**Background**

A secondary school's robotics team needs a robot for one competition season. Robots gather soft balls from a slick floor and put them into baskets on trailers towed by opponents. The product is a driven competition robot with a roller tower that lifts balls. One is built a year.

The school workshop has saws, a mill, a lathe that takes 400 mm between centres, and sheet-metal, welding, woodworking and printing equipment. Local firms cut, cast, mould, plate and etch to order.

**Goals**

- Gather balls of 229 mm and 0.2 kg over a path at least 500 mm wide, at up to 1.5 m/s.
- Raise a ball to the exit within 1 s of taking it in.
- Throw balls forward, leaving at least 1.1 m above the floor.
- Carry at least 12 balls, and empty the store within 10 s.
- Drive at 1.5 m/s or more with a trailer. The prescribed hard wheels (152.4 mm diameter) have a friction of about 0.06 on this floor.
- Lift any pickup part that runs near the floor at least 100 mm clear on command.
- Allow a battery change from outside without tools.

**Constraints**

- Frame at most 711 x 965 mm, without bumpers and hitch. Starting height at most 1,524 mm.
- At most 54.4 kg without battery and bumpers.
- Bumpers to the rules' section: 18 mm plywood, two stacked 63.5 mm foam tubes, cloth. They lie between 25 and 178 mm above the floor and cover every corner and two thirds of the frame's perimeter.
- Trailer hitch 178 mm wide, centred 71 mm above the floor, with a 6.35 mm pin.
- 12 V lead battery, 181 x 76 x 167 mm, 5.9 kg. Permitted brushed motors and the league's control kit only.
- Main cut-off reachable from outside.
- Parts and materials beyond the league's kit: under 3,000 US dollars.

The designer's answer:

**What the slick floor allows**

Ready to play, the robot will weigh about 64 kg, and 14 balls add 2.8 kg. With a friction of 0.06, the wheels can push with only 67 x 9.81 x 0.06 = 39 N. That is 1.5 N m on each side at a wheel radius of 76 mm. More motor power would only spin the wheels, so one motor a side is enough. All six wheels are driven, so that the whole weight counts.

The permitted drive motor runs at 5,310 rpm and stalls at 2.4 N m. Two stages of 18 to 88 teeth give 23.9 to 1: 222 rpm, 1.77 m/s and 57 N m at stall. The 1.5 N m costs about 3% of the speed.

**A wide base, for the mouth**

A wheel between its two rails takes 185 mm on each side. With the frame's long side forward, that leaves 341 mm between the wheels, room for one ball. Turned across, the frame is 704 long and 954 wide, and the mouth is 585 mm. Two balls fit side by side, so there are two lanes, 146 mm either side of a plywood divider.

**Getting a ball off the floor**

A fixed scoop would stay low all match and catch on floor seams. The ramp is therefore hinged: four slats on a flat lip that runs 4 mm above the floor. Above it, each lane has a rubber paddle wheel of 105 mm radius, which reaches 68 mm below a ball's top. At 536 rpm its tips move at 5.9 m/s, well above driving speed.

The ramp turns through 35 degrees, which lifts the lip at least 160 mm. With two balls at the lip it needs about 2.3 N m. Its gearmotor sits in the rear corner and works through a crank of 78 mm, a link and a lever of 135 mm. This linkage multiplies the motor's torque by 1.7 at both ends of travel. An estimated 10 N m is available at the ramp.

**Two rising cord runs**

One moving run against a fixed wall would roll the ball up at half the cord's speed. At 1.96 m/s of cord, the 985 mm climb would then take 1.0 s, with nothing left for load. So cords rise on both sides of the ball. Only the first 175 mm, against a clear plate, is at half speed, and the climb takes about 0.6 s.

Flat belts would need crowned rollers to track. Round 6 mm cords stay in their grooves, and a pair 146 mm apart keeps the ball centred. A ball needs 178 mm between the cord faces and finds 152, so it is gripped. Six balls weigh 12 N, which is 0.4 N m at the pulleys. Each conveyor's motor gives an estimated 3 N m.

**Shafts that bow**

At an estimated 70 N per pulley, four cords bow a 12.7 mm steel shaft by about 3 mm and tilt its ends by about 1 degree. Self-aligning bearings accept 2.5 degrees. The lowest and highest shafts, where the cords turn back, are steel. The three between them are aluminium tube. All are 594 mm long, too long for the lathe, so hardened dowels pressed into reamed sockets serve as journals. One bearing of each shaft floats, because a welded frame isn't exact.

**Store low, exit high**

A store above the exit would empty by gravity, but between 1.1 m and the height limit there is room for only one row of balls. The hopper therefore stands behind the conveyors, with a floor that rises 927 mm on two ropes. Floor and eight balls weigh under 4 kg, or 40 N, against an estimated 160 N from the winch. At a rope radius of 18.5 mm and 536 rpm the floor moves at 1.04 m/s. Acetal sliders run on bare tube guides.

One roller with rubber fingers and sleeves sits over the top. Turning one way it throws balls forward. Turning the other way it sends them under a clear hood into the hopper. A gate and a separate thrower would do the same with another motor and more mass.

**Mass and money in the frame**

The frame is welded from 6061 tube, sawn and drilled in jigs. The base rails that take wheels, hitch and bumpers are 50.8 x 25.4 with 3.2 mm walls; the cross rail takes none of them and has 1.6 mm. The tower uses about 13 m of 25.4 mm square tube with 1.6 mm walls; 3.2 mm walls would add 4.6 kg and break the mass limit.

The cost aim rules out moulds and castings. Each drive gearbox is two flat laser-cut plates with bored seats, four standoffs, two dowels, bought gears and one pinion shaft made to order. It stays open, which is light but lets dirt in. Blocks, fins and brackets are also flat laser-cut plate, so that a single robot needs no tooling. Holes of 7.5 mm under rivet heads take up the weldment's error.

Motors, gears, chains, sprockets, bearings, wheels, cords and control units are bought.

**Wiring on the outside**

Balls fill the inside, so the control units are screwed to the outside of the left panel, which is 3 mm polycarbonate, under a clear cover. The loom rises beside the left middle upright. The main breaker stands on the same panel, uncovered. The battery lies low on the centre line. Once its plug is pulled and two thumb screws and the strap are off, it is lifted 58 mm and drawn out backwards, between the rear bumpers.

**Order of building and service**

Weld and paint the frame, then rivet on the pan. Build each gearbox round its axle and lift it in, then the end wheels and chains, which jack screws tension. Next come the lowest conveyor shafts, the divider, the ramp and the upper shafts. Cords are welded in place. The hopper's buffers, floor, winch, roller and hood follow, then panels, wiring, bumpers and battery. The top conveyor shafts slide to tension the cords, and a key reaches their screws through slots in the panels.

**Check against the brief**

- Path of 500 mm: met in width; the ramp's lip is 550 wide, the mouth 585. A ball that meets the divider head-on lies between the paddle wheels and must first roll aside, which is to be tested. It reaches 91 mm to each side where they pass, and they begin at 116; if it sticks, they must be set further in.
- Gathering at 1.5 m/s: to be tested.
- Lift within 1 s: to be tested. The calculation gives about 0.6 s between the lowest and highest shafts, and some 0.2 s more for about 200 mm up the ramp at half the cord's speed.
- Exit at 1.1 m: met; balls leave over the top pulleys at about 1.29 m. The throwing distance is to be tested.
- Twelve balls: met. The lanes hold six and three hopper rows hold six, stacked from 405 to 1,092 mm, under the deflector's edge at 1,110; a fourth row should bring the total to 14.
- Emptying in 10 s: to be tested. A sticky ball may hang at the fingers.
- Speed of 1.5 m/s: met by calculation; about 1.7 m/s even when the wheels pull at the limit of their grip, before gear losses. With a trailer this holds only if its drag stays under the 39 N of grip, which must be measured.
- Pickup lifted 100 mm: met; the ramp rises 160 mm or more. The divider is fixed, so its lower edge lies 102 mm above the floor; a corner at 50 mm would miss the target by half. A ball's middle lies at 114 mm, so the edge should still part the balls. The paddles' tips brush the raised ramp.
- Battery change: met, though the terminal boots pass only 5.5 mm under the hopper floor.
- Frame size: met, 707 x 962 mm over screw and rivet heads, of 711 x 965.
- Height: to be tested by measuring. It comes to 1,523 mm with a finger pointing straight up, and the one millimetre left is no more than the weldment's error. If it measures over 1,524, the fingers must be cut shorter; the hood's roof lies at 1,521.
- Mass: to be tested. The 64 kg less 5.9 for the battery and about 6.5 for bumpers leaves 51.6 kg. The 64 kg is only an estimate, though, and with all wiring, paint and welds this part could reach about 54.3 of the 54.4 allowed. It must be weighed before anything is added. Any excess must come off, first by windows in the left panel, which weighs about 2 kg.
- Bumpers: met; 32 to 160 mm high, within 25 to 178, all corners and 74% of the perimeter covered, against two thirds.
- Hitch, battery and control kit: met, as prescribed. The hitch is 178 mm wide, centred at 71 mm, with a 6.35 mm pin; the battery measures 181 x 76 x 167 mm; cRIO, sidecar, Jaguars, Victors and relay are the league's.
- Permitted motors: all seven are brushed, but the five gearmotors are still to be checked against the league's list.
- Cut-off: met; the main breaker is in the open on the robot's left, 490 mm above the floor. Apart from the radio stop it is the only one.
- Cost: not costed. Stock tube and flat laser-cut plates serve it, but everything beyond the league's kit must be priced against the 3,000 dollars before it is ordered.

Reed switches slow the winch near both ends of the hopper floor's travel, and a failed switch alone would let the floor run into bare tubes at 1.04 m/s. Six rubber buffers, 10 mm thick and cut from the paddles' sheet, therefore stand in its way: one on each low stub and two under each top rail. The sliders' legs are 10 mm shorter at each end, so the buffers cost no travel. How they take a blow at full speed is to be tested.

The controller also watches the count of the winch's Hall encoder. If the floor comes within 40 mm of an end and the switch there is still open, the motor stops; from full speed it brakes in about 40 mm. The lower switch sets that count's zero at power-up, at the point where it closes, 45 mm above the end. If it is closed already, the floor first creeps up until it opens, for 1 s at most; if it stays closed, the winch stays off. The slow run down to it, at 0.1 m/s, ends after 2 s. That pays out 200 mm of rope, less than the 232 mm in the two turns that stay on each drum, so with a dead switch the ropes can't wind on backwards. If the switch hasn't closed by then, the winch stays off until the team has looked and switched on again. A floor left at the top has 882 mm to go to the switch and needs five such runs, so it should be lowered before the robot is switched off. The team may switch on again only while the ropes are taut; if they are slack, the switch must be mended first.

design.py (build123d, millimetres) builds the pieces and their assembly, and ends with product, the parts list, where each made piece names the folder of its shop programs. Its other words: bodies: what moves as one, the first standing still; joins: how the copies of a body hold; joints: a tree, each at 0 in the pose drawn; flexible: thin and springy; stops: copies that meet at the end of a range; loops: pins that close a linkage; couples: gears, screws, belts and cables; rolls: how it runs on the floor; cables: drawn only; order: each copy with the way it comes from, and how far; show: about six seconds of the product at work; along: threaded on before the wire is fixed; bends: pressed aside as the other moves; yearly: how many are made in a year; spec: the ratings, loads, sizes and flows of such a product; drives: what moves each axis; tools: tool points with their payload. Part 1 of 4:

FILE: design.py
"""A 2009 competition robot: a six-wheel base, a hinged ramp under two paddle wheels, two cord conveyors that
lift 228.6 balls in two lanes, a hooded hopper with a rising floor, and a finger roller on top. +x is its front, +y its left."""
import math
from collections import defaultdict

from build123d import *


RIGHT, LEFT = -1, 1
SIDES = {"right": RIGHT, "left": LEFT}
X, Y, Z = Vector(1, 0, 0), Vector(0, 1, 0), Vector(0, 0, 1)
UP_FROM = (Align.CENTER, Align.CENTER, Align.MIN)

# Stock
TUBE, TUBE_WALL = 25.4, 1.6  # tower tube, square
RAIL_H, RAIL_WALL = 50.8, 3.2  # base rail, as wide as the tower tube
BAR = 19  # tube of the ramp and the hopper floor
SILL_DEPTH = 12.7
ANGLE_WALL = 3.2
PLATE, FIN, STRIP, SHEET = 8, 5, 3, 2  # aluminium plate and sheet
LIGHT_PANEL, THIN_PANEL, HOOD_PANEL, THICK_PANEL, LANE_PANEL = 1, 1.5, 2, 3, 6  # clear plastic sheet
HOT_BEND_R = 4
CLEAR = {3: 3.4, 4: 4.5, 5: 5.5, 6: 6.6}  # clearance holes, by thread
RIVET_D, RIVET_HOLE, RIVET_HEAD = 4.8, 4.9, 14
WIDE_HOLE = 7.5  # under a rivet's head or a large washer: it takes up the weldment's 1 mm, and the plastic's growth in the warm
SLEEVE, SLEEVE_WALL, SLEEVE_HOLE, SLEEVE_SHORT = 7, 0.8, 7.2, 0.3  # shorter than the narrowest tube: a screw grips the tube, then lands on this sleeve
WASHER_D, LARGE_WASHER_D, WASHER_BORE, WASHER = 10, 15, 5.3, 1
DOWEL, DOWEL_TIGHT, DOWEL_FREE = 8.01, 7.98, 8.03  # 8 m6, and its reamed holes
VENT = 3  # in tubes that welding closes
LEAD_IN = 0.4

# Base frame, 707 x 962 over its screw and rivet heads
HALF_LENGTH, HALF_WIDTH = 352, 477
RAIL_LOW = 86
RAIL_Z, RAIL_TOP = RAIL_LOW + RAIL_H / 2, RAIL_LOW + RAIL_H
END_X, OUTER_Y = HALF_LENGTH - TUBE / 2, HALF_WIDTH - TUBE / 2  # centre lines of the end and outer rails
CROSS_X = -170
SIDE_Y = 305  # centre line of the inner rails and the tower's sides
IN_Y, OUT_Y = SIDE_Y - TUBE / 2, SIDE_Y + TUBE / 2
SIDE_RAIL = (TUBE / 2 - END_X, END_X - TUBE / 2)

# Tower
REAR_X, GUIDE_X, MID_X, POST_X, FRONT_X = -END_X, -190, -88, 190, 280
TOP = 1360
TOP_Z, LOW_Z, SILL_Z = TOP - TUBE / 2, 335, 480  # centre lines of top rails, low rails and the front sill
CROSS_Z = 1305  # the rear cross rail, below the top rails
FRONT_FACE = FRONT_X + TUBE / 2
UPRIGHT = (RAIL_TOP, TOP - TUBE)
SHORT_UPRIGHT = (LOW_Z - TUBE / 2, TOP - TUBE)  # right front
GUSSET = (70, 50)
SIDE_BRACE_Z, SIDE_BRACE_H, SIDE_BRACE_BOLT = 1170, 19, 123
FRONT_BRACE_Z, FRONT_BRACE_H = 1125, 12.7
SILL_STRIP, SILL_STRIP_RIVETS = (-130, 230), (-110, 210)

# Bearings: bore, outside, width, flange diameter, flange width
FR6 = (9.525, 22.225, 7.14, 24.6, 1.57)
FR8 = (12.7, 28.575, 7.94, 31.1, 1.57)
B108 = (8, 22, 7, 22, 0)  # self-aligning to 2.5 degrees, for the conveyors, whose cords bow the shafts by 1; no flange, it lies flush
FLANGE = FR6[4]
SEAT6, SEAT8, SEAT108, SEAT108_LIP = 22.21, 28.56, 21.98, 18  # N7
SLIDE6, SLIDE108, FLOAT = 22.24, 22.01, 1.5  # H7: one bearing of each shaft slides so far either way, for the welded frame
JOURNAL, JOURNAL_LENGTH = 9.53, 7.5  # k6
SHAFT, HUB_BORE = 12.7, 12.73
KEY, KEYSEAT_DEPTH, KEYWAY_TOP = 3.2, 1.8, 7.9  # 1/8 inch square key
SHORT_KEY, GEAR_KEY, LONG_KEY = 16, 32, 92

# Bearing blocks and the fins that carry them
REACH = 69.85  # 2 3/4 inch, from a tube's centre line to the shaft or motor that it carries
BLOCK_W, BLOCK_NOSE, BLOCK_TAIL = 44, 20, 52
BLOCK_SCREW_X, BLOCK_SCREW_Y = 44, 13
BLOCK_EYE, BLOCK_EYE_AT = 11, (26, 10)
FIN_W, LONG_FIN, SHORT_FIN = 24, (127, 60), (54, 38)  # length, slot
BLOCK_Y = SIDE_Y - PLATE  # inner face of a block; the fin begins at SIDE_Y
SHOULDER_Y, SHAFT_DOWEL_L = BLOCK_Y, 26
KEEPER_LAP = 2  # a large washer, screwed to each left conveyor block, laps the bearing's outer ring and keeps it against the lip
KEEPER_AT = ((B108[1] + LARGE_WASHER_D) / 2 - KEEPER_LAP, 0)

# Conveyors; their lowest and highest shafts are steel, to bear the pull of four cords
LANE_Y, CORD_PITCH = 146, 146
CORD_YS = [side * LANE_Y + half * CORD_PITCH / 2 for side in (RIGHT, LEFT) for half in (-1, 1)]
FRONT_SHAFTS = [(238, LOW_Z - REACH), (FRONT_X - REACH, 600), (FRONT_X - REACH, 925), (FRONT_X - REACH, 1250)]
REAR_SHAFTS = [(MID_X + REACH, z) for z in (440, 835, 1230)]
CORD, PULLEY_D, PULLEY_W, GROOVE_FLOOR, GROOVE_R = 6, 76, 12, 64, 4
PULLEY_HUB, PULLEY_HUB_L = 25, 10
PULLEY_LIP, LIP_BEVEL = 69, 1.5  # the rim toward the lane is low, so that a ball rides on the cord
SPOKES, SPOKE_W, WINDOW, WINDOW_R = 4, 8, (14, 27), 3.5

# A rubber paddle wheel in each lane, on the lowest front shaft, reaches 68 below the top of a ball on the floor and sweeps it onto the ramp
PADDLE_R, PADDLE_ARMS, PADDLE_ARM, PADDLE_ROOT = 105, 6, 5, 3
PADDLE_HUB, PADDLE_BORE, PADDLE, PADDLE_LAYERS = 26, 11.5, 10, 6  # layers of sheet, stretched onto the shaft

# The front cords roll each ball up a clear plate, from the ramp to the rear conveyor
LANE_RAIL_X, LANE_PLATE, LANE_PLATE_RIVETS = -2, (120, 195, 397), (-45, -15, 15, 45)  # the plate's width, z from, z to
LANE_FACE, LANE_SPLICE = LANE_RAIL_X + TUBE / 2, 80

# Planetary gearmotors and their size 25 chains
CHAIN25 = dict(pitch=6.35, roller=3.3, inside=3.2, outside=6.4, pin=2.3, over=7.9, height=5.8, teeth=18, tooth=2.8, hub=25, length=13, span=22)
CHAIN_SPAN = CHAIN25["pitch"] * CHAIN25["span"]
CHAIN_Y = 276
SPROCKET_KEY_Y = CHAIN_Y - 5
GEARBOX_SQUARE, GEARMOTOR_PILOT, GEARMOTOR_SCREWS, GEARMOTOR_SHAFT = 38, 19, 25.4, 40
TWO_STAGES, FOUR_STAGES = (48, 36, 62), (72, 29, 52)  # gearbox length, motor diameter, motor length
TAB_W, TAB_TRAVEL = 54, 3  # a motor slides so far to tension its chain

# Wheel drive
CHAIN35 = dict(pitch=9.525, roller=5.08, inside=4.8, outside=10.2, pin=3.6, over=12, height=8.6, teeth=22, tooth=4.3, hub=38, length=22, span=25)
WHEEL_D, WHEEL_W, WHEEL_Y, WHEEL_HUB_W = 152.4, 38, 419, 20
WHEEL_BORE, WHEEL_PCD, WHEEL_SCREWS = 28.6, 47.6, 6
AXLE_X, AXLE_Z = 7, WHEEL_D / 2
WHEEL_PITCH = CHAIN35["pitch"] * CHAIN35["span"]
WHEEL_XS = {"rear": AXLE_X - WHEEL_PITCH, "middle": AXLE_X, "front": AXLE_X + WHEEL_PITCH}
END_WHEELS, WHEEL_CHAIN_Y = ("rear", "front"), {"rear": 352, "front": 380}
HUB_Y = WHEEL_Y - WHEEL_HUB_W / 2  # where the wheel sits on its hub's flange
HUB_STEPS = [(25, -20, -8), (58, -8, 0), (28.5, 0, 16)]  # diameter, from, to
LONG_KEY_Y = 379
WHEEL_SCREW_Z = AXLE_Z + BLOCK_SCREW_X
WHEEL_SLOT = CLEAR[5] + 6
JACK_LUG, JACK_GAP, JACK_SCREW, JACK_NUT = (-3, 10, -17, 25), 8, 25, 4.7  # the lug: from and to the rail's face, from and to its underside
POD_Y = (OUT_Y + PLATE, OUTER_Y - TUBE / 2 - PLATE)  # the faces of a wheel's two blocks

# Drive gearbox: two stages of 18 to 88
MODULE, PINION_TEETH, GEAR_TEETH, BACKLASH = 1, 18, 88, 0.06
GEAR_CENTRES = MODULE * (PINION_TEETH + GEAR_TEETH) / 2
GEAR_W, GEAR_HUB, GEAR_L, OUTPUT_GEAR_L = 10, 25, 20, GEAR_KEY
PINION_OD, PINION_W = MODULE * (PINION_TEETH + 2), 12
PINION_TURN = 180 / PINION_TEETH
CIM_ANGLE = PINION_TURN + 28 * 360 / GEAR_TEETH
CIM_D, CIM_L, CIM_PILOT, CIM_SCREWS, CIM_SHAFT, CIM_SHAFT_L, CIM_KEY = 64, 110, 19.05, 50.8, 8, 35, 2  # the CIM motor's face
CIM_REGISTER, PINION_BORE, PINION_KEYWAY_TOP = 19.1, 7.98, 5
LAYSHAFT_AT = (-GEAR_CENTRES, 0)  # from the axle
CIM_AT = (-GEAR_CENTRES + GEAR_CENTRES * math.cos(math.radians(CIM_ANGLE)), GEAR_CENTRES * math.sin(math.radians(CIM_ANGLE)))
UPPER_STANDOFFS, LOWER_STANDOFFS = [(12, 52), (-124, 28)], [(42, -36), (-98, -34)]
GEARBOX_DOWELS, GEARBOX_DOWEL_L = [(-27, 52), (-112, -2)], 80
GEARBOX_GAP = 60
GEARBOX_WINDOWS = [[(-93, -36), (37, -38), (22, -25), (-9, -25), (-23, -6), (-35, -6), (-44, -19), (-71, -19)],
                   [(-35, 6), (-23, 6), (-9, 25), (1, 25), (1, 56), (-17, 58), (-17, 42), (-37, 42), (-37, 61), (-51, 64), (-51, 40), (-59, 19), (-44, 19)],
                   [(-72, -9), (-72, 13), (-102, 13), (-102, -24), (-92, -24)]]  # in both plates, between ribs from the seats to the standoffs
GEARBOX_SLOT, GEARBOX_WINDOW_R = [(16, 33), (34, -19)], 4
BACK_PLATE_Y = IN_Y - PLATE
MOTOR_PLATE_Y = BACK_PLATE_Y - GEARBOX_GAP - PLATE
GEARBOX_SHOULDERS = (MOTOR_PLATE_Y + PLATE + FLANGE, BACK_PLATE_Y - FLANGE)
FIRST_GEAR_Y, OUTPUT_GEAR_Y, MOTOR_PINION_Y = 248, 250, 237
ENCODER_D, ENCODER_H, ENCODER_EARS, ENCODER_STUB = 30, 16, 20, 13

# Ramp and its linkage
RAMP_AT, RAMP_ANGLE, RAMP_LIFT = (MID_X + REACH, 186), 36.5, 35
RAMP_BAR, RAMP_BAR_W, RAMP_BAR_Z = 550, 38, 4  # the crosspiece is a flat lip, so far above the floor
RAMP_LENGTH = (RAMP_AT[1] - RAMP_BAR_Z - STRIP) / math.sin(math.radians(RAMP_ANGLE))
RAMP_TOE = (RAMP_AT[0] + RAMP_LENGTH * math.cos(math.radians(RAMP_ANGLE)), RAMP_BAR_Z + STRIP)
SLAT_TAIL, TETHER, TETHER_Z = 16, 3, 385
TETHER_HOLE, TETHER_AT = 4, (10, 8 - RAMP_BAR / 2)  # the tether is tied through it, round the crosspiece's right end
LEVER, LEVER_ANGLE, LEVER_TAIL, ARM_W = 135, 122, 40, 24
CRANK_AT, CRANK, CRANK_ANGLE = (-305, 238), 78, -55
LEVER_PIN = (RAMP_AT[0] + LEVER * math.cos(math.radians(LEVER_ANGLE)), RAMP_AT[1] + LEVER * math.sin(math.radians(LEVER_ANGLE)))
CRANK_PIN = (CRANK_AT[0] + CRANK * math.cos(math.radians(CRANK_ANGLE)), CRANK_AT[1] + CRANK * math.sin(math.radians(CRANK_ANGLE)))
LINK, LINK_W, LINK_EYE = math.dist(CRANK_PIN, LEVER_PIN), 16, 8.1
ARM_Y, RAMP_PIN = 329, 4
RAMP_SPACER = (16, 1.5, 79.5)  # diameter, wall, length: from the right slat to its bearing
SHOULDER_SCREW = (8, 6)  # its shoulder: diameter, length
CRANK_PLATE_H, CRANK_PLATE_RIVET = 70, 24
LEVER_UP = LEVER_ANGLE + RAMP_LIFT
RAMP_STOP, RAMP_STOP_R = 20, 69  # a square lug that the lever lands on, so far from the shaft

# Hopper floor and winch
SLIDER_W, SLIDER_H, SLIDER_Y, SLIDER_DEPTH, SLIDER_SCREWS = 40, 60, 279, 30, 22
SLIDER_PLAY, SLIDER_END_PLAY = 0.5, 1  # along x and y, for a welded frame
SLIDER_L = 170  # its back reaches down past the low stub, so that the floor can't rack and wedge
FLOOR_BUFFER = (14, 20, PADDLE)  # length, width, height, cut from the paddles' sheet; the sliders' legs are so much shorter at each end
FLOOR_Z = LOW_Z + TUBE / 2 + SLIDER_H / 2  # the sliders' middle, when their legs rest on the low stubs' buffers
FLOOR_LIFT = TOP - TUBE - SLIDER_H / 2 - FLOOR_Z  # until they meet the top rails' buffers
FLOOR_BARS, CHEEK_R = [(-262, 342), (-165, 333)], (16, 10)
DECK_FOOT_Z, DECK_NOSE_X = FLOOR_BARS[0][1] + (BAR + THICK_PANEL) / 2, FLOOR_BARS[1][0] + (BAR + THICK_PANEL) / 2
DECK = [(FLOOR_BARS[0][0] - BAR / 2, DECK_FOOT_Z), (-249, DECK_FOOT_Z), (-238, 405), (DECK_NOSE_X, 348), (DECK_NOSE_X, FLOOR_BARS[1][1] - BAR / 2)]  # clear; its slope rolls the last ball off
DECK_W, DECK_RIVETS = 400, (-150, 150)
WALL_X, WALL, WALL_W = MID_X - TUBE / 2 - THIN_PANEL / 2, (400, 1100), 570  # a clear front wall keeps stored balls off the rear cords
WALL_TAB, WALL_TAB_ZS, WALL_WINDOW = 50, (450, 750, 1075), (635, 716, 12)  # the window, for the divider: z from, z to, width
ROPE, ROPE_Y, ROPE_END = 5, 250, [(6, -11, 0), (9, 0, 27)]  # the terminal stands on the bar's lower wall
DRUM_STEPS, DRUM_Y, DRUM_BORE = [(50, 0, 4), (32, 4, 64), (50, 64, 68)], 190, 19.08
ROPE_R = (DRUM_STEPS[1][0] + ROPE) / 2
ROPE_ANCHOR = 19
WINCH_AT = (-293, CROSS_Z)
DEFLECTOR_Z = CROSS_Z + TUBE / 2 + THICK_PANEL / 2
DEFLECTOR = [(2 - HALF_LENGTH, 1110), (-245, 1351), (-318, DEFLECTOR_Z), (-HALF_LENGTH, DEFLECTOR_Z)]  # leads rising balls past the winch
DEFLECTOR_W, DEFLECTOR_RIVETS = 2 * (DRUM_Y - 25), (-140, 0, 140)  # it leaves 25 beside each drum for the rope's knot
DEFLECTOR_WINGS = (480, 110, 160)  # below the drums it is wider: width, and how far up the slope the shoulders begin and end
HOOD_FOOT_Z, HOOD_Z = DEFLECTOR_Z + (THICK_PANEL + HOOD_PANEL) / 2, 1520
HOOD = [(-HALF_LENGTH, HOOD_FOOT_Z), (-326, HOOD_FOOT_Z), (-135, HOOD_Z), (-15, HOOD_Z)]  # clear; it turns balls down into the hopper, and forward out of it
HOOD_W, HOOD_LEG_X, HOOD_LEG_W, HOOD_RIVET = 510, -108, 44, 10
HOOD_RIVET_XS = [HOOD_LEG_X + way * HOOD_RIVET for way in (-1, 1)]
STAY_Z, STAY_H = 1400, 12.7  # from each roller bracket back to a leg of the hood
WINCH_PLATE_R, WINCH_SCREWS = (18, 10), 25  # round the seat and round the screws
INNER_SHOULDER_Y = IN_Y - PLATE - FLANGE  # of shafts between plates on the top rails

# Top roller
ROLLER_AT, ROLLER_D = (80, 1443), 19.05
FINGER_D, FINGER_HOLE, FINGER_L = 9.5, 8.5, 160
FINGERS = [(-210 + 60 * k, (-75, -45)[k % 2]) for k in range(8)]  # y, angle
GRIP_D, GRIP_BORE, GRIP_L, GRIP_YS = 22, 18, 48, (-180, -120, 120, 180)  # rubber sleeves between the fingers: a ball gives 19 between them and the top cords
BRACKET_W, BRACKET_LOW, BRACKET_SCREWS = 54, 1306, 16

# Reed switches, glued into tubes, find the ends of the floor's and the ramp's travel by magnets in the left slider and in the lever
REED, REED_HOLE, REED_L, REED_FLANGE, REED_WINDOW = 8, 8.1, 22, (10.5, 1.5), 15
MAGNET, MAGNET_H, MAGNET_SUNK = 10, 3, 0.5
MAGNET_POCKET, MAGNET_GRIP = MAGNET + 0.1, MAGNET - 0.1  # glued into metal, pressed into plastic
SLIDER_MAGNETS = (-12, 12)  # one above the other, the same pole outward, so that a switch stays closed at the stop
REED_EARLY = 20  # a switch is closed over the last 45 of the floor's travel
FLOOR_REED_ZS = (FLOOR_Z + REED_EARLY, FLOOR_Z + FLOOR_LIFT - REED_EARLY)
LEVER_MAGNET = -REACH / math.cos(math.radians(LEVER_UP))
RAMP_REED_Z = RAMP_AT[1] + LEVER_MAGNET * math.sin(math.radians(LEVER_UP))

# The long shafts don't go into the lathe, so they are bar with dowels or turned journals pressed into their ends
RAMP_SHOULDER_Y, ROLLER_HALF = SIDE_Y + FIN - FLANGE, 258
SOCKET, ROLLER_SOCKET, SOCKET_DEPTH, SHANK_L, INTERFERENCE = 8, 10, 18, 16, 0.03
CROSS_PIN, CROSS_PIN_DEPTH = 3, 8
IDLER_WALL, WINCH_WALL = 3, 4.8  # these two are drawn tube, 1/2 x 0.120 and 3/4 x 0.188 inch

# Turned shafts, as steps of (diameter, from, to) along y; journals and stubs are measured from the bar's end
JOURNAL_STEPS = [(SOCKET + INTERFERENCE, -SHANK_L, 0), (JOURNAL, 0, JOURNAL_LENGTH)]
RAMP_SHAFT = (SHAFT, -ARM_Y - PLATE - 4, RAMP_SHOULDER_Y)
STUB_L = INNER_SHOULDER_Y - ROLLER_HALF
IDLE_STUB = [(ROLLER_SOCKET + INTERFERENCE, -SHANK_L, 0), (SHAFT, 0, STUB_L), (JOURNAL, STUB_L, STUB_L + JOURNAL_LENGTH)]
DRIVE_STUB = [IDLE_STUB[0], (SHAFT, 0, STUB_L - FLOAT), (JOURNAL, STUB_L - FLOAT, STUB_L - FLOAT + JOURNAL_LENGTH)]
ENCODER_STUB_STEPS = [*IDLE_STUB[:2], (JOURNAL, STUB_L, IN_Y + ENCODER_STUB - ROLLER_HALF)]
AXLE_SHOULDERS = (POD_Y[0] + FLANGE, POD_Y[1] - FLANGE - FLOAT)
END_AXLE = [(JOURNAL, AXLE_SHOULDERS[0] - JOURNAL_LENGTH, AXLE_SHOULDERS[0]), (SHAFT, *AXLE_SHOULDERS), (JOURNAL, AXLE_SHOULDERS[1], AXLE_SHOULDERS[1] + JOURNAL_LENGTH)]
MIDDLE_AXLE = [(JOURNAL, MOTOR_PLATE_Y - ENCODER_STUB, GEARBOX_SHOULDERS[0]), (SHAFT, GEARBOX_SHOULDERS[0], AXLE_SHOULDERS[1]), END_AXLE[-1]]
LAYSHAFT_TEETH = (FIRST_GEAR_Y, FIRST_GEAR_Y + 14)
LAYSHAFT = [(JOURNAL, GEARBOX_SHOULDERS[0] - JOURNAL_LENGTH, GEARBOX_SHOULDERS[0]), (SHAFT, GEARBOX_SHOULDERS[0], FIRST_GEAR_Y), (PINION_OD, *LAYSHAFT_TEETH),
            (SHAFT, LAYSHAFT_TEETH[1], GEARBOX_SHOULDERS[1]), (JOURNAL, GEARBOX_SHOULDERS[1], GEARBOX_SHOULDERS[1] + JOURNAL_LENGTH)]
DRIVE_KEYSEATS = [(SPROCKET_KEY_Y, SHORT_KEY)]  # middle, length
STUB_KEYSEATS = [(SPROCKET_KEY_Y - ROLLER_HALF, SHORT_KEY)]
END_KEYSEATS = [(LONG_KEY_Y, LONG_KEY)]
MIDDLE_KEYSEATS = [(OUTPUT_GEAR_Y + OUTPUT_GEAR_L / 2, GEAR_KEY), *END_KEYSEATS]
LAYSHAFT_KEYSEATS = [(FIRST_GEAR_Y - 11, SHORT_KEY)]

# Divider between the two lanes, in x and z; it leaves the lowest shafts 9 to bow in, and the floor more than 100
PLYWOOD = 6
DIVIDER = [(207, 102), (238, 250), (222, 250), (222, 282), (256, 282), (270, 334), (278, 466), (278, 494), (291, 494), (291, 550), (205, 550), (95, 590), (24, 712),
           (-129, 712), (-129, 639), (-77, 639), (-77, 456), (-3, 456), (-3, 219), (104, 102)]
DIVIDER_PLAY = 0.5
CLEAT, CLEAT_L, CLEAT_RIVETS, CLEAT_BOLTS, CLEAT_BOLT_X = (25.4, 38.1), 68, (14, 30), (28, 48), 16
CLEATS = [(LANE_FACE, LOW_Z, LEFT), (FRONT_FACE - SILL_DEPTH, SILL_Z, RIGHT)]  # x, z, side

# Panels: x from, x to (y for the rear one), z from, z to; rivets as (x, z)
RIGHT_PANEL = (-HALF_LENGTH, FRONT_FACE, LOW_Z - TUBE / 2, TOP - TUBE)
LEFT_PANEL = (-HALF_LENGTH, FRONT_FACE, 440, TOP - TUBE)
REAR_PANEL = (-OUT_Y, OUT_Y, 350, CROSS_Z + TUBE / 2)  # the battery comes out under it
RIGHT_RIVETS = [(REAR_X, 335), (REAR_X, 820), (REAR_X, 1315), (MID_X, 375), (MID_X, 720), (MID_X, 1112), (FRONT_X, 470), (FRONT_X, 800), (FRONT_X, 1112), (FRONT_X, 1300)]
LEFT_RIVETS = [(REAR_X, 460), (REAR_X, 880), (REAR_X, 1315), (MID_X, 460), (MID_X, 595), (MID_X, 1055), (MID_X, 1315), (FRONT_X, 520), (FRONT_X, 890), (FRONT_X, 1300)]
REAR_RIVET_ZS = (375, 680, 985, 1290)
PANEL_Y = OUT_Y + THICK_PANEL  # outer face of the left panel
COVER, COVER_GAP = (-200, FRONT_FACE, 612, 1040), 100
POST_WINDOW = 15  # the cover's standoffs pass through the panel and stand on the tubes
COVER_POSTS = [(x, z) for x in (MID_X, FRONT_X) for z in (630, 1020)]
REAR_MOTOR_AT = (REAR_SHAFTS[0][0], REAR_SHAFTS[0][1] + CHAIN_SPAN)
MOTOR_WINDOW, KEY_HOLE = 60, 12  # the key reaches the bearing blocks' screws through the panels
GUARD_GAP = 5  # to the rear wheel, which floats in a welded frame
GUARD, GUARD_RIVETS = (-300, -212, 295, WHEEL_Y - WHEEL_W / 2 - GUARD_GAP), (-285, -227)

# Control units on the left panel: size, screws from its middle, places as (x, z). Their cases are boxes, tapped from below
CRIO = ((88, 274, 88), [(x, z) for x in (-18, 18) for z in (-120, 120)], [(-142, 767)])
JAGUAR = ((89, 108, 45), [(-36, 0), (36, 0)], [(58, 962), (58, 850)])
VICTOR = ((56, 69, 38), [(-20, 0), (20, 0)], [(4 + 58 * k, 670) for k in range(5)])
BRIDGE = ((108, 100, 30), [(-40, 0), (40, 0)], [(192, 955)])
SIDECAR = ((108, 98, 24), [(-40, 0), (40, 0)], [(200, 850)])
RELAY = ((32, 72, 26), [(0, -28), (0, 28)], [(-54, 677)])
BREAKER, BREAKER_AT, BREAKER_SCREWS = (74, 49, 26), (-290, 490), [(-29, -16), (29, 16)]  # in the open, behind the cover
LAMP_AT, LAMP_HOLE = (165, 1120), 22.5
EYE_AT, EYE_SIZE, EYE_SCREWS, BEAM_HOLE = (90, 1136), (20, 32, 12), 11, 8  # light barrier

# Pan and what stands on it; board and plug are tapped from below like the control units
PAN_Y, PAN_TONGUE = 313, (-30, 105)
PAN_RIVET_YS, PAN_SIDE_RIVET_X = (-240, -110, 110, 240), -290
PAN_WINDOWS, PAN_WINDOW = [(x, y) for x in (-290, -222) for y in (-160, -250)], (56, 84)
BATTERY, BATTERY_AT = (76, 181, 167), (-237, 0)
BATTERY_OUT = [Z * 58, -X * 260]  # lifted over the rear rail, then drawn out between the rear bumpers
BOOT_D, BOOT_BORE, BOOT_H, BOOT_SPOUT, BOOT_SPOUT_Z = 18, 11.3, 14, (11, 20), 6  # rubber, stretched over each post and each of the breaker's studs
POST_D, POST_H, MAIN_LEAD = 12, 10, 8
TRAY_L, TRAY_LIP, STRAP_W, STRAP_BOLT, STRAP_OFFSET, BEND_R = 232, 28, 20, 106, 10, 2  # the strap keeps clear of the posts
CLINCH_NUT = (8.7, 2, 6.4, 0.9)  # body and shank: diameter, length
PLUG, PLUG_AT, PLUG_POLES, PLUG_SCREWS = (37, 81, 16), (-222, 200), 8, [(-9.5, 20), (9.5, 20)]
POWER_BOARD, POWER_BOARD_AT = (110, 170, 22), (-95, 0)
POWER_BOARD_SCREWS = [(x, y) for x in (-45, 45) for y in (-75, 75)]
GLOW, GLOW_CORNER, GLOW_X, GLOW_HOLES, GLOW_PLUG, GLOW_GAP = (300, 20, 1.6), 2, 10, (-144, 0, 144), -130, 3

# The loom rises outside the left low stub, tied to the middle upright
LOOM_X, LOOM_Y, LOOM_Z, LOOM_PITCH, LOOM_SIZE = -165, OUT_Y + 12, 205, 6, (10, 3)
TIE, TIE_HEAD, TIE_ZS = (4.8, 1.3), (8, 5.6, 7.9), (255, 362)

# The roller encoder's two leads are tied to the right top rail and the front brace, and clipped down the left front upright
LEAD, LEAD_TIE, LEAD_TIE_HEAD, TIE_NOTCH = 2.5, (3.6, 1.2), (6.4, 4.6, 6.2), 8
TOP_TIE_X, BRACE_TIE_YS, UPRIGHT_TIE_Z, CLIP_ZS = 9, (-48, 147), 753, (590, 911, 1029)
CLIP_W, CLIP_BAND, CLIP_REACH, CLIP_RIVET = 10, 1.2, 10.5, (4, 8)  # the rivet: diameter, head
CLIP_HOLE, PAIR_OUT = CLIP_RIVET[0] + 0.1, TUBE / 2 + CLIP_BAND + LEAD  # the pair lies so far from the tube's centre line
GLOW_LEAD, GLOW_CLIP_X, GLOW_CLIP_Z = 3, GLOW_X + GLOW_PLUG - CLIP_REACH, 108  # clipped to both rails, between two wheels and above the chain

# Trailer hitch of the season's rules
HITCH_W, HITCH_Z, HITCH_CHANNEL, HITCH_PLATE, HITCH_BOLTS, HITCH_PIN, HITCH_HOLE, HITCH_PIN_X = 178, 71, 31.75, 6, 60, 6.35, 6.5, 20

# Bumpers
BOARD, BOARD_EDGE, NOODLE, NOODLE_BORE, CLOTH, FLAP = 18, 1.5, 63.5, 19, 0.5, 18
BUMPER_H, BUMPER_Z, BUMPER_GAP = 2 * NOODLE, 96, 5
BUMPER_X, BUMPER_Y = HALF_LENGTH + BUMPER_GAP, HALF_WIDTH + BUMPER_GAP  # the boards' backs
FRONT_RUN, REAR_RUN = 176, 360
CORNER_SCREW_Z = 35
HANGER, HANGER_L, HANGER_SCREWS = (31.75, 50.8), 50, 14
SIDE_HANGER_XS, END_HANGER_Y = (-175, 175), 410


# ---------------------------------------------------------------- features that many pieces share


def polar(radius, angle, centre=(0, 0)):
    return (centre[0] + radius * math.cos(math.radians(angle)), centre[1] + radius * math.sin(math.radians(angle)))


def bearing_of(a, b):
    """The direction from a to b, in degrees."""
    return math.degrees(math.atan2(b[1] - a[1], b[0] - a[0]))


def drill(at, way, d, depth):
    """A hole in the part that is being built."""
    with Locations(Plane(at, z_dir=way)):
        Cylinder(d / 2, depth, align=UP_FROM, mode=Mode.SUBTRACT)


def drill_blind(at, way, d, depth):
    """It ends in the drill's point."""
    drill(at, way, d, depth)
    with Locations(Plane(Vector(at) + way * depth, z_dir=way)):
        Cone(d / 2, 0, 0.3 * d, align=UP_FROM, mode=Mode.SUBTRACT)


def holes(d, places):
    """Round holes in the sketch that is being built."""
    with Locations(*places):
        Circle(d / 2, mode=Mode.SUBTRACT)


def line_round(circles):
    """The line of a belt round circles (centre, radius) that follow each other anticlockwise."""
    pairs = list(zip(circles, circles[1:] + circles[:1]))
    normals = [bearing_of(a, b) - math.degrees(math.acos((ra - rb) / math.dist(a, b))) for (a, ra), (b, rb) in pairs]
    edges = []
    for k, ((a, ra), (b, rb)) in enumerate(pairs):
        wrap = (normals[k] - normals[k - 1]) % 360
        edges.append(Edge.make_three_point_arc(*(polar(ra, normals[k] - part * wrap, a) for part in (1, 0.5, 0))))
        edges.append(Edge.make_line(polar(ra, normals[k], a), polar(rb, normals[k], b)))
    return Wire(edges)


def wall_holes(places, face, d, through=False, rise=0):
    """Holes at these places along a tube, in the wall that looks toward face, or through both walls."""
    return [(place, face, d, through, rise) for place in places]


def tube(along, size, wall, span, drilled=(), slots=()):
    """Rectangular tube, from its own origin along an axis. span and the holes' places are measured in the robot."""
    section = Plane.YZ if along == X else Plane.ZX if along == Y else Plane.XY
    with BuildPart() as part:
        with BuildSketch(section):
            Rectangle(*size)
            Rectangle(size[0] - 2 * wall, size[1] - 2 * wall, mode=Mode.SUBTRACT)
        extrude(amount=span[1] - span[0])
        for place, face, d, through, rise in drilled:
            width = size[0] if abs(face.dot(section.x_dir)) > 0.5 else size[1]
            drill(along * (place - span[0]) + face * width / 2 + Z * rise, -face, d, width if through else wall)
        if slots:
            with BuildSketch(Plane.XZ):
                with Locations(*[(x - span[0], z) for x, z in slots]):
                    SlotOverall(WHEEL_SLOT, CLEAR[5])
            extrude(amount=size[0], both=True, mode=Mode.SUBTRACT)
    return part.part


def rail(along, span, drilled=(), slots=(), wall=RAIL_WALL):
    return tube(along, (TUBE, RAIL_H) if along == X else (RAIL_H, TUBE), wall, span, drilled, slots)


def tower_tube(along, span, drilled=()):
    return tube(along, (TUBE, TUBE), TUBE_WALL, span, drilled)


def stepped(steps):
    """Turns the part that is being built, about z, with a lead-in at each end."""
    outline = [(d / 2, z) for d, start, end in steps for z in (start, end)]
    (r0, z0), (r1, z1) = outline[0], outline[-1]
    with BuildPart(mode=Mode.PRIVATE) as turned:
        with BuildSketch(Plane.XZ):
            Polygon((0, z0), (r0 - LEAD_IN, z0), (r0, z0 + LEAD_IN), *outline[1:-1], (r1, z1 - LEAD_IN), (r1 - LEAD_IN, z1), (0, z1), align=None)
        revolve(axis=Axis.Z)
    add(turned.part)


def keyseats(seats):
    """Closed keyseats on the +x side of a 12.7 shaft."""
    with BuildSketch(Plane.YZ.offset(SHAFT / 2 - KEYSEAT_DEPTH), mode=Mode.PRIVATE) as slots:
        for middle, length in seats:
            with Locations((0, middle)):
                SlotOverall(length + 0.2, KEY, rotation=90)
    extrude(slots.sketch, amount=KEYSEAT_DEPTH, mode=Mode.SUBTRACT)


def keyed_bore(start, end, d=HUB_BORE, key=KEY, top=KEYWAY_TOP):
    drill((0, 0, start), Z, d, end - start)
    with Locations((0, 0, start)):
        Box(top, key, end - start, align=(Align.MIN, Align.CENTER, Align.MIN), mode=Mode.SUBTRACT)


def lead_in(d, z, way, at=(0, 0)):
    """The chamfer at the mouth of a bore that runs from z along way."""
    with Locations(Plane((*at, z), z_dir=way)):
        Cone(d / 2 + LEAD_IN, d / 2, LEAD_IN, align=UP_FROM, mode=Mode.SUBTRACT)


def ream_socket(z, way, d=SOCKET):
    drill_blind((0, 0, z), way, d, SOCKET_DEPTH)
    lead_in(d, z, way)


def socketed_bar(d, half, socket=SOCKET, wall=None):
    """A bar or a tube along z in the part that is being built, with a reamed socket in each end."""
    Cylinder(d / 2, 2 * half)
    if wall:
        Cylinder(d / 2 - wall, 2 * half, mode=Mode.SUBTRACT)
    for way in (-1, 1):
        ream_socket(way * half, -Z * way, socket)


def round_tube(d, wall, start, end):
    with BuildPart() as part:
        with BuildSketch(Plane.XY.offset(start)):
            Circle(d / 2)
            Circle(d / 2 - wall, mode=Mode.SUBTRACT)
        extrude(amount=end - start)
    return part.part


def cross_hole(z, d, across, way=Y):
    drill(way * across / 2 + Z * z, -way, d, across)


def gear_outline(teeth):
    """Involute teeth of 20 degrees, one of them on +x."""
    pitch, pressure = MODULE * teeth / 2, math.radians(20)
    base, root, tip = pitch * math.cos(pressure), pitch - 1.25 * MODULE, pitch + MODULE
    involute = lambda angle: math.tan(angle) - angle
    half = lambda r: math.degrees((math.pi * MODULE / 2 - BACKLASH) / 2 / pitch + involute(pressure) - involute(math.acos(min(base / r, 1))))
    flank = (max(base, root), pitch, tip)
    edges = []
    for k in range(teeth):
        middle, following = 360 * k / teeth, 360 * (k + 1) / teeth
        edges += [Edge.make_three_point_arc(*(polar(r, middle + way * half(r)) for r in flank)) for way in (-1, 1)]
        edges.append(Edge.make_three_point_arc(*(polar(tip, middle + way * half(tip)) for way in (-1, 0, 1))))
        edges.append(Edge.make_three_point_arc(polar(root, middle + half(root)), polar(root, (middle + following) / 2), polar(root, following - half(root))))
        if base > root:
            edges += [Edge.make_line(polar(root, middle + way * half(root)), polar(base, middle + way * half(root))) for way in (-1, 1)]
    return Face(Wire.combine(edges)[0])


def cut_teeth(teeth, start, end):
    with BuildSketch(Plane.XY.offset(start), mode=Mode.PRIVATE) as gaps:
        Circle(MODULE * (teeth / 2 + 2))
        add(gear_outline(teeth), mode=Mode.SUBTRACT)
    extrude(gaps.sketch, amount=end - start, dir=Z, mode=Mode.SUBTRACT)


def sheet_between(x0, x1, y0, y1, radius, mode=Mode.ADD):
    """A rectangle with round corners in the sketch that is being built."""
    with Locations(((x0 + x1) / 2, (y0 + y1) / 2)):
        RectangleRounded(x1 - x0, y1 - y0, radius, mode=mode)


def heights_on(x, places):
    return [z for at, z in places if at == x]


# ---------------------------------------------------------------- base frame


WHEEL_SLOTS = [(WHEEL_XS[wheel] + way * BLOCK_SCREW_Y, WHEEL_SCREW_Z - RAIL_Z) for wheel in END_WHEELS for way in (-1, 1)]  # the blocks slide here to tension the chains


def make_rear_rail():
    return rail(Y, (-HALF_WIDTH, HALF_WIDTH), wall_holes(PAN_RIVET_YS, -Z, RIVET_HOLE) + wall_holes((-HITCH_BOLTS, HITCH_BOLTS), -X, SLEEVE_HOLE, True)
                + wall_holes((-END_HANGER_Y, END_HANGER_Y), Z, CLEAR[6], True))


def make_inner_rail():
    gearbox = [hole for x, z in UPPER_STANDOFFS for hole in wall_holes([AXLE_X + x], Y, SLEEVE_HOLE, True, AXLE_Z + z - RAIL_Z)]
    return rail(X, SIDE_RAIL, gearbox + wall_holes([PAN_SIDE_RIVET_X], -Z, RIVET_HOLE) + wall_holes(GUARD_RIVETS, Z, RIVET_HOLE)
                + wall_holes([GLOW_CLIP_X], Z, CLIP_HOLE), WHEEL_SLOTS)


def make_outer_rail():
    """The middle axle's block finds its place on the axle, in wide holes, before it is tightened."""
    middle = wall_holes([AXLE_X + way * BLOCK_SCREW_Y for way in (-1, 1)], Y, WIDE_HOLE, True, WHEEL_SCREW_Z - RAIL_Z)
    glow = wall_holes([GLOW_X + x for x in GLOW_HOLES], -Z, 3) + wall_holes([GLOW_CLIP_X], Y, CLIP_HOLE, True, GLOW_CLIP_Z - RAIL_Z)
    return rail(X, SIDE_RAIL, middle + glow + wall_holes(SIDE_HANGER_XS, Z, CLEAR[6], True), WHEEL_SLOTS)


JACK_AT = (PLATE / 2, AXLE_Z - RAIL_LOW)  # its screw meets the block's edge at the axle's height


def make_jack_lug():
    """It hooks under a rail's lower corner, which is its origin."""
    under, out, low, high = JACK_LUG
    with BuildPart() as lug:
        with BuildSketch():
            Polygon((0, 0), (under, 0), (under, low), (out, low), (out, high), (0, high), align=None)
            holes(5, [JACK_AT])
        extrude(amount=PLATE)
    return lug.part


def make_front_rail():
    return rail(Y, (IN_Y, HALF_WIDTH), wall_holes([END_HANGER_Y], Z, CLEAR[6], True))


def make_cross_rail():
    """No wheel, hitch or bumper is bolted to it, so it has the tower tube's wall."""
    return rail(Y, (-IN_Y, IN_Y), wall_holes(PAN_RIVET_YS, -Z, RIVET_HOLE), wall=TUBE_WALL)


PAN_RIVETS = [(REAR_X, y) for y in PAN_RIVET_YS] + [(PAN_SIDE_RIVET_X, side * SIDE_Y) for side in (RIGHT, LEFT)]
CROSS_RIVETS = [(CROSS_X, y) for y in PAN_RIVET_YS]
STRAP_BOLTS = [(BATTERY_AT[0] - STRAP_OFFSET, BATTERY_AT[1] + way * STRAP_BOLT) for way in (-1, 1)]
PAN_SCREWS = [(POWER_BOARD_AT[0] + x, POWER_BOARD_AT[1] + y) for x, y in POWER_BOARD_SCREWS]
PLUG_HOLES = [(PLUG_AT[0] + x, PLUG_AT[1] + y) for x, y in PLUG_SCREWS]


def make_pan():
    with BuildPart() as pan:
        with BuildSketch() as outline:
            edge, (tip, half) = CROSS_X + TUBE / 2, PAN_TONGUE
            Polygon((-HALF_LENGTH, -PAN_Y), (edge, -PAN_Y), (edge, -half), (tip, -half), (tip, half), (edge, half), (edge, PAN_Y), (-HALF_LENGTH, PAN_Y), align=None)
            with Locations(*PAN_WINDOWS):
                Polygon((PAN_WINDOW[0] / 2, 0), (0, PAN_WINDOW[1] / 2), (-PAN_WINDOW[0] / 2, 0), (0, -PAN_WINDOW[1] / 2), mode=Mode.SUBTRACT)
            fillet(outline.vertices(), 5)
            holes(WIDE_HOLE, PAN_RIVETS + CROSS_RIVETS)
            holes(CLEAR[5], PAN_SCREWS)
            holes(CLEAR[3], PLUG_HOLES)
            holes(CLINCH_NUT[2], STRAP_BOLTS)
        extrude(amount=SHEET)
    return pan.part


def bent_strip(corners, width, thick=SHEET, radius=BEND_R):
    """Sheet bent at the corners of its middle line, which lies in the yz plane; width runs along x."""
    with BuildPart(mode=Mode.PRIVATE) as strip:
        with BuildSketch(Plane.YZ):
            with BuildLine() as middle:
                FilletPolyline(*corners, radius=radius + thick / 2)
            trace(middle.line, line_width=thick)
        extrude(amount=width / 2, both=True)
    add(strip.part.clean())


TRAY_HALF, STRAP_HALF = BATTERY[0] / 2 + BEND_R + SHEET / 2, BATTERY[1] / 2 + 0.5 + SHEET / 2
TRAY_LINE = [(-TRAY_HALF, TRAY_LIP), (-TRAY_HALF, SHEET / 2), (TRAY_HALF, SHEET / 2), (TRAY_HALF, TRAY_LIP)]
STRAP_LINE = [(-TRAY_L / 2, SHEET / 2), (-STRAP_HALF, SHEET / 2), (-STRAP_HALF, BATTERY[2] + SHEET / 2), (STRAP_HALF, BATTERY[2] + SHEET / 2), (STRAP_HALF, SHEET / 2), (TRAY_L / 2, SHEET / 2)]


def make_battery_tray():
    with BuildPart() as tray:
        bent_strip(TRAY_LINE, TRAY_L)
        for way in (-1, 1):
            drill((way * STRAP_BOLT, STRAP_OFFSET, 0), Z, CLEAR[5], SHEET)
    return tray.part


def make_battery_strap():
    with BuildPart() as strap:
        bent_strip(STRAP_LINE, STRAP_W)
        for way in (-1, 1):
            drill((0, way * STRAP_BOLT, 0), Z, CLEAR[5], SHEET)
    return strap.part


def make_hitch_plate():
    with BuildPart() as plate:
        with BuildSketch():
            sheet_between(-HITCH_W / 2, HITCH_W / 2, -HITCH_CHANNEL / 2 - 6, RAIL_TOP - HITCH_Z, 3)
            holes(CLEAR[5], [(way * HITCH_BOLTS, RAIL_Z - HITCH_Z) for way in (-1, 1)])
        extrude(amount=HITCH_PLATE)
    return plate.part


def make_hitch_channel():
    with BuildPart() as channel:
        with BuildSketch(Plane.YZ):
            Rectangle(HITCH_CHANNEL, HITCH_CHANNEL, align=(Align.CENTER, Align.MIN))
            with Locations((0, ANGLE_WALL)):
                Rectangle(HITCH_CHANNEL - 2 * ANGLE_WALL, HITCH_CHANNEL, align=(Align.CENTER, Align.MIN), mode=Mode.SUBTRACT)
        extrude(amount=HITCH_W / 2, both=True)
        drill((0, HITCH_CHANNEL / 2, HITCH_PIN_X), -Y, HITCH_HOLE, HITCH_CHANNEL)
    return channel.part


def make_chain_guard():
    with BuildPart() as guard:
        with BuildSketch():
            sheet_between((GUARD[0] - GUARD[1]) / 2, (GUARD[1] - GUARD[0]) / 2, GUARD[2] - SIDE_Y, GUARD[3] - SIDE_Y, 8)
            holes(RIVET_HOLE, [(x - sum(GUARD[:2]) / 2, 0) for x in GUARD_RIVETS])
        extrude(amount=THICK_PANEL)
    return guard.part


# ---------------------------------------------------------------- tower

CRANK_PLATE_ZS = [CRANK_AT[1] + way * CRANK_PLATE_RIVET for way in (-1, 1)]
LOW_RAIL = (MID_X + TUBE / 2, FRONT_X - TUBE / 2)
LOW_STUB = (GUIDE_X + TUBE / 2, MID_X - TUBE / 2)
LANE_RAIL = (PLYWOOD / 2 + DIVIDER_PLAY, IN_Y)


def make_right_rear_upright():
    return tower_tube(Z, UPRIGHT, wall_holes(heights_on(REAR_X, RIGHT_RIVETS) + CRANK_PLATE_ZS, -Y, RIVET_HOLE) + wall_holes(REAR_RIVET_ZS, -X, RIVET_HOLE))


def make_left_rear_upright():
    return tower_tube(Z, UPRIGHT, wall_holes(heights_on(REAR_X, LEFT_RIVETS), Y, RIVET_HOLE) + wall_holes(REAR_RIVET_ZS, -X, RIVET_HOLE))


def make_right_middle_upright():
    return tower_tube(Z, UPRIGHT, wall_holes(heights_on(MID_X, RIGHT_RIVETS) + [SIDE_BRACE_Z], -Y, RIVET_HOLE) + wall_holes(WALL_TAB_ZS, Y, RIVET_HOLE)
                      + wall_holes([RAMP_REED_Z], Y, REED_HOLE))


def make_left_middle_upright():
    return tower_tube(Z, UPRIGHT, wall_holes(heights_on(MID_X, LEFT_RIVETS) + [SIDE_BRACE_Z], Y, RIVET_HOLE) + wall_holes(WALL_TAB_ZS, -Y, RIVET_HOLE)
                      + wall_holes(heights_on(MID_X, COVER_POSTS), Y, SLEEVE_HOLE, True))


def make_right_front_upright():
    return tower_tube(Z, SHORT_UPRIGHT, wall_holes(heights_on(FRONT_X, RIGHT_RIVETS) + [SIDE_BRACE_Z], -Y, RIVET_HOLE) + wall_holes([FRONT_BRACE_Z], X, RIVET_HOLE))


def make_left_front_upright():
    return tower_tube(Z, UPRIGHT, wall_holes(heights_on(FRONT_X, LEFT_RIVETS) + [SIDE_BRACE_Z], Y, RIVET_HOLE) + wall_holes([FRONT_BRACE_Z], X, RIVET_HOLE)
                      + wall_holes(heights_on(FRONT_X, COVER_POSTS), Y, SLEEVE_HOLE, True) + wall_holes(CLIP_ZS, X, CLIP_HOLE))


def make_right_guide():
    return tower_tube(Z, UPRIGHT, wall_holes(CRANK_PLATE_ZS, -Y, RIVET_HOLE))


def make_left_guide():
    return tower_tube(Z, UPRIGHT, wall_holes(FLOOR_REED_ZS, Y, REED_HOLE))


def make_post():
    return tower_tube(Z, (RAIL_TOP, LOW_Z - TUBE / 2), wall_holes([RAIL_TOP + TUBE], -X, VENT))


def make_low_rail():
    return tower_tube(X, LOW_RAIL, wall_holes([0], -Z, VENT))


def make_low_stub():
    return tower_tube(X, LOW_STUB, wall_holes([sum(LOW_STUB) / 2], -Z, VENT))


def lane_rail(rivets):
    return tower_tube(Y, LANE_RAIL, wall_holes(rivets + [LANE_Y + y for y in LANE_PLATE_RIVETS], X, RIVET_HOLE))


def make_right_lane_rail():
    return lane_rail([])


def make_left_lane_rail():
    return lane_rail([PLYWOOD / 2 + y for y in CLEAT_RIVETS])


def make_lane_splice():
    """Joins the two lane rails behind the divider."""
    with BuildPart() as splice:
        with BuildSketch():
            RectangleRounded(LANE_SPLICE, SIDE_BRACE_H, 3)
        extrude(amount=STRIP)
    return splice.part


def make_top_rail():
    """Its inner face looks toward +y; the left one is turned over."""
    screws = [at[0] + way * half for at, half in ((WINCH_AT, WINCH_SCREWS), (ROLLER_AT, BRACKET_SCREWS)) for way in (-1, 1)]
    return tower_tube(X, (-HALF_LENGTH, FRONT_FACE), wall_holes(screws, Y, SLEEVE_HOLE, True) + wall_holes(HOOD_RIVET_XS, Y, RIVET_HOLE))


def make_top_cross_rail():
    return tower_tube(Y, (-IN_Y, IN_Y), wall_holes([0], -X, RIVET_HOLE) + wall_holes(DEFLECTOR_RIVETS, Z, RIVET_HOLE))


def make_sill():
    cleat = [PLYWOOD / 2 + y for y in CLEAT_RIVETS]
    return tube(Y, (TUBE, SILL_DEPTH), TUBE_WALL, (-IN_Y, IN_Y), wall_holes([-y for y in cleat], -X, RIVET_HOLE) + wall_holes(SILL_STRIP_RIVETS, X, RIVET_HOLE))


def make_crush_sleeve():
    return round_tube(SLEEVE, SLEEVE_WALL, -TUBE, -SLEEVE_SHORT)


def make_gusset():
    with BuildPart() as gusset:
        with BuildSketch():
            Polygon((4, 0), (GUSSET[0], 0), (GUSSET[0], 5), (5, GUSSET[1]), (0, GUSSET[1]), (0, 4), align=None)
        extrude(amount=STRIP)
    return gusset.part


def fin(length, slot):
    """Welded to a tube along x = 0. The block slides in the slot to tension cords and chain."""
    with BuildPart() as part:
        with BuildSketch() as outline:
            Rectangle(FIN_W, length, align=(Align.MIN, Align.CENTER))
            fillet(outline.vertices().group_by(Axis.X)[-1], 3)
            with Locations((REACH - TUBE / 2 - BLOCK_SCREW_X, 0)):
                SlotOverall(slot, CLEAR[5], rotation=90, mode=Mode.SUBTRACT)
        extrude(amount=FIN)
    return part.part


def make_long_fin():
    return fin(*LONG_FIN)


def make_short_fin():
    return fin(*SHORT_FIN)


GEARMOTOR_HOLES = [(x * GEARMOTOR_SCREWS / 2, y * GEARMOTOR_SCREWS / 2) for x in (-1, 1) for y in (-1, 1)]


def motor_tab(slant):
    """The slots run along the chain."""
    with BuildPart() as tab:
        with BuildSketch() as outline:
            with Locations((TAB_W / 2, 0)):
                Rectangle(TAB_W / 2 + REACH - TUBE / 2, TAB_W, align=(Align.MAX, Align.CENTER))
            fillet(outline.vertices().group_by(Axis.X)[-1], 8)
            SlotCenterToCenter(TAB_TRAVEL, GEARMOTOR_PILOT + 0.4, rotation=slant, mode=Mode.SUBTRACT)
            with Locations(*GEARMOTOR_HOLES):
                SlotCenterToCenter(TAB_TRAVEL, CLEAR[5], rotation=slant, mode=Mode.SUBTRACT)
        extrude(amount=FIN)
    return tab.part


def make_motor_tab():
    return motor_tab(90)


def make_upright_motor_tab():
    return motor_tab(0)

def make_side_brace():
    """With the tab for one end of the light barrier."""
    with BuildPart() as brace:
        with BuildSketch() as outline:
            eye = EYE_AT[1] - SIDE_BRACE_Z
            with Locations(((MID_X + FRONT_X) / 2, 0)):
                Rectangle(FRONT_X - MID_X + TUBE, SIDE_BRACE_H)
            with Locations((EYE_AT[0], 0)):
                Rectangle(EYE_SIZE[0] + 10, EYE_SIZE[1] / 2 + 3 - eye, align=(Align.CENTER, Align.MAX))
            fillet(outline.vertices(), 3)
            holes(WIDE_HOLE, [(MID_X, 0), (FRONT_X, 0)])
            holes(CLEAR[5], [(SIDE_BRACE_BOLT, 0)])
            holes(CLEAR[3], [(EYE_AT[0], eye + way * EYE_SCREWS) for way in (-1, 1)])
            holes(BEAM_HOLE, [(EYE_AT[0], eye)])
        extrude(amount=STRIP)
    return brace.part


def flat_bar(height, span, rivets):
    """One rivet locates it; the other stands in a short slot."""
    with BuildPart() as bar:
        with BuildSketch():
            with Locations((sum(span) / 2, 0)):
                Rectangle(span[1] - span[0], height)
            holes(CLEAR[5], [(rivets[0], 0)])
            with Locations((rivets[1], 0)):
                SlotOverall(WIDE_HOLE, CLEAR[5], mode=Mode.SUBTRACT)
        extrude(amount=STRIP)
    return bar.part


def make_front_brace():
    return flat_bar(FRONT_BRACE_H, (-OUT_Y, OUT_Y), (-SIDE_Y, SIDE_Y))


def make_sill_strip():
    return flat_bar(SIDE_BRACE_H, SILL_STRIP, SILL_STRIP_RIVETS)


def make_lane_plate():
    with BuildPart() as plate:
        with BuildSketch():
            sheet_between(-LANE_PLATE[0] / 2, LANE_PLATE[0] / 2, *LANE_PLATE[1:], 10)
            holes(RIVET_HOLE, [(y, LOW_Z) for y in LANE_PLATE_RIVETS])
        extrude(amount=LANE_PANEL)
    return plate.part


def angle_bar(legs, start, end):
    """An extruded angle along z in the part that is being built, its corner on the axis."""
    with BuildSketch(Plane.XY.offset(start), mode=Mode.PRIVATE) as section:
        Rectangle(legs[0], ANGLE_WALL, align=Align.MIN)
        Rectangle(ANGLE_WALL, legs[1], align=Align.MIN)
    extrude(section.sketch, amount=end - start)


def make_cleat():
    with BuildPart() as cleat:
        angle_bar(CLEAT, -10, CLEAT_L - 10)
        for y in CLEAT_RIVETS:
            drill((0, y, 0), X, RIVET_HOLE, ANGLE_WALL)
        for z in CLEAT_BOLTS:
            drill((CLEAT_BOLT_X, 0, z), Y, CLEAR[5], ANGLE_WALL)
    return cleat.part


def cleat_bolts(x, z, side):
    return [(x + side * CLEAT_BOLT_X, z + rise) for rise in CLEAT_BOLTS]


def make_divider():
    with BuildPart() as divider:
        with BuildSketch() as outline:
            Polygon(*DIVIDER, align=None)
            fillet(outline.vertices(), 3.5)
            holes(CLEAR[5], [at for cleat in CLEATS for at in cleat_bolts(*cleat)])
        extrude(amount=PLYWOOD)
    return divider.part


def side_panel_holes(rivets, panel):
    for shafts, way in ((FRONT_SHAFTS[1:], 1), (REAR_SHAFTS, -1)):
        screws = [(x + way * BLOCK_SCREW_X, z + rise * BLOCK_SCREW_Y) for x, z in shafts[:-1] for rise in (-1, 1)]
        holes(KEY_HOLE, [(x, z) for x, z in screws if z > panel[2] + KEY_HOLE])
        with Locations((shafts[-1][0] + way * BLOCK_SCREW_X, shafts[-1][1])):
            SlotOverall(LONG_FIN[1] - CLEAR[5] + KEY_HOLE, KEY_HOLE, rotation=90, mode=Mode.SUBTRACT)  # the top shafts tension the cords
    holes(WIDE_HOLE, rivets + [(x, SIDE_BRACE_Z) for x in (MID_X, SIDE_BRACE_BOLT, FRONT_X)])
    holes(CLEAR[3], [(EYE_AT[0], EYE_AT[1] + way * EYE_SCREWS) for way in (-1, 1)])
    holes(BEAM_HOLE, [EYE_AT])


def make_right_panel():
    with BuildPart() as panel:
        with BuildSketch():
            sheet_between(*RIGHT_PANEL, 5)
            side_panel_holes(RIGHT_RIVETS, RIGHT_PANEL)
            holes(TIE_NOTCH, [(TOP_TIE_X, RIGHT_PANEL[3])])
        extrude(amount=LIGHT_PANEL)
    return panel.part


def unit_screws(unit):
    return [(x + dx, z + dz) for x, z in unit[2] for dx, dz in unit[1]]


BREAKER_HOLES = [(BREAKER_AT[0] - x, BREAKER_AT[1] + z) for x, z in BREAKER_SCREWS]


def make_left_panel():
    """It carries the control units and insulates them from the frame."""
    with BuildPart() as panel:
        with BuildSketch():
            sheet_between(*LEFT_PANEL, 5)
            side_panel_holes(LEFT_RIVETS, LEFT_PANEL)
            holes(CLEAR[4], [at for unit in (CRIO, JAGUAR, VICTOR, BRIDGE, SIDECAR, RELAY) for at in unit_screws(unit)])
            holes(CLEAR[5], BREAKER_HOLES)
            holes(POST_WINDOW, COVER_POSTS)
            holes(REED_WINDOW, [(GUIDE_X, FLOOR_REED_ZS[1])])
            with Locations((FRONT_FACE, UPRIGHT_TIE_Z)):
                SlotCenterToCenter(2 * TUBE, TIE_NOTCH, mode=Mode.SUBTRACT)
            holes(MOTOR_WINDOW, [REAR_MOTOR_AT])
            holes(LAMP_HOLE, [LAMP_AT])
        extrude(amount=THICK_PANEL)
    return panel.part


REAR_RIVETS = [(0, CROSS_Z)] + [(side * SIDE_Y, z) for side in (RIGHT, LEFT) for z in REAR_RIVET_ZS]


def make_rear_panel():
    """It hangs on its first rivet, which locates it."""
    with BuildPart() as panel:
        with BuildSketch():
            sheet_between(*REAR_PANEL, 5)
            holes(CLEAR[5], REAR_RIVETS[:1])
            holes(WIDE_HOLE, REAR_RIVETS[1:])
        extrude(amount=THIN_PANEL)
    return panel.part


def make_cover():
    with BuildPart() as cover:
        with BuildSketch():
            sheet_between(*COVER, 10)
            holes(WIDE_HOLE, COVER_POSTS)
        extrude(amount=THIN_PANEL)
    return cover.part


# ---------------------------------------------------------------- conveyors


def bearing_block(seat, depth=PLATE, keepers=()):
    """The bearing goes in from its top face, up to its flange or down to a lip."""
    with BuildPart() as block:
        with BuildSketch():
            sheet_between(-BLOCK_NOSE, BLOCK_TAIL, -BLOCK_W / 2, BLOCK_W / 2, 4)
            holes(BLOCK_EYE, [(BLOCK_EYE_AT[0], way * BLOCK_EYE_AT[1]) for way in (-1, 1)])
            holes(5, [*((BLOCK_SCREW_X, way * BLOCK_SCREW_Y) for way in (-1, 1)), *keepers])
            holes(SEAT108_LIP, [(0, 0)])
        extrude(amount=PLATE)
        drill((0, 0, PLATE), -Z, seat, depth)
        lead_in(seat, PLATE, -Z)
    return block.part


SEAT108_DEPTH = B108[2]


def make_bearing_block():
    return bearing_block(SEAT6)


def make_floating_block():
    return bearing_block(SLIDE6)


def make_lever_block():
    return bearing_block(SEAT8)


def make_conveyor_block():
    return bearing_block(SEAT108, SEAT108_DEPTH, [KEEPER_AT])


def make_floating_conveyor_block():
    return bearing_block(SLIDE108)


def make_journal():
    with BuildPart() as journal:
        stepped(JOURNAL_STEPS)
    return journal.part


def make_idler_shaft():
    with BuildPart() as shaft:
        socketed_bar(SHAFT, SHOULDER_Y, DOWEL_TIGHT, IDLER_WALL)
    return shaft.part


def make_top_shaft():
    with BuildPart() as shaft:
        socketed_bar(SHAFT, SHOULDER_Y, DOWEL_TIGHT)
    return shaft.part


def make_drive_shaft():
    with BuildPart() as shaft:
        socketed_bar(SHAFT, SHOULDER_Y, DOWEL_TIGHT)
        keyseats(DRIVE_KEYSEATS)
    return shaft.part
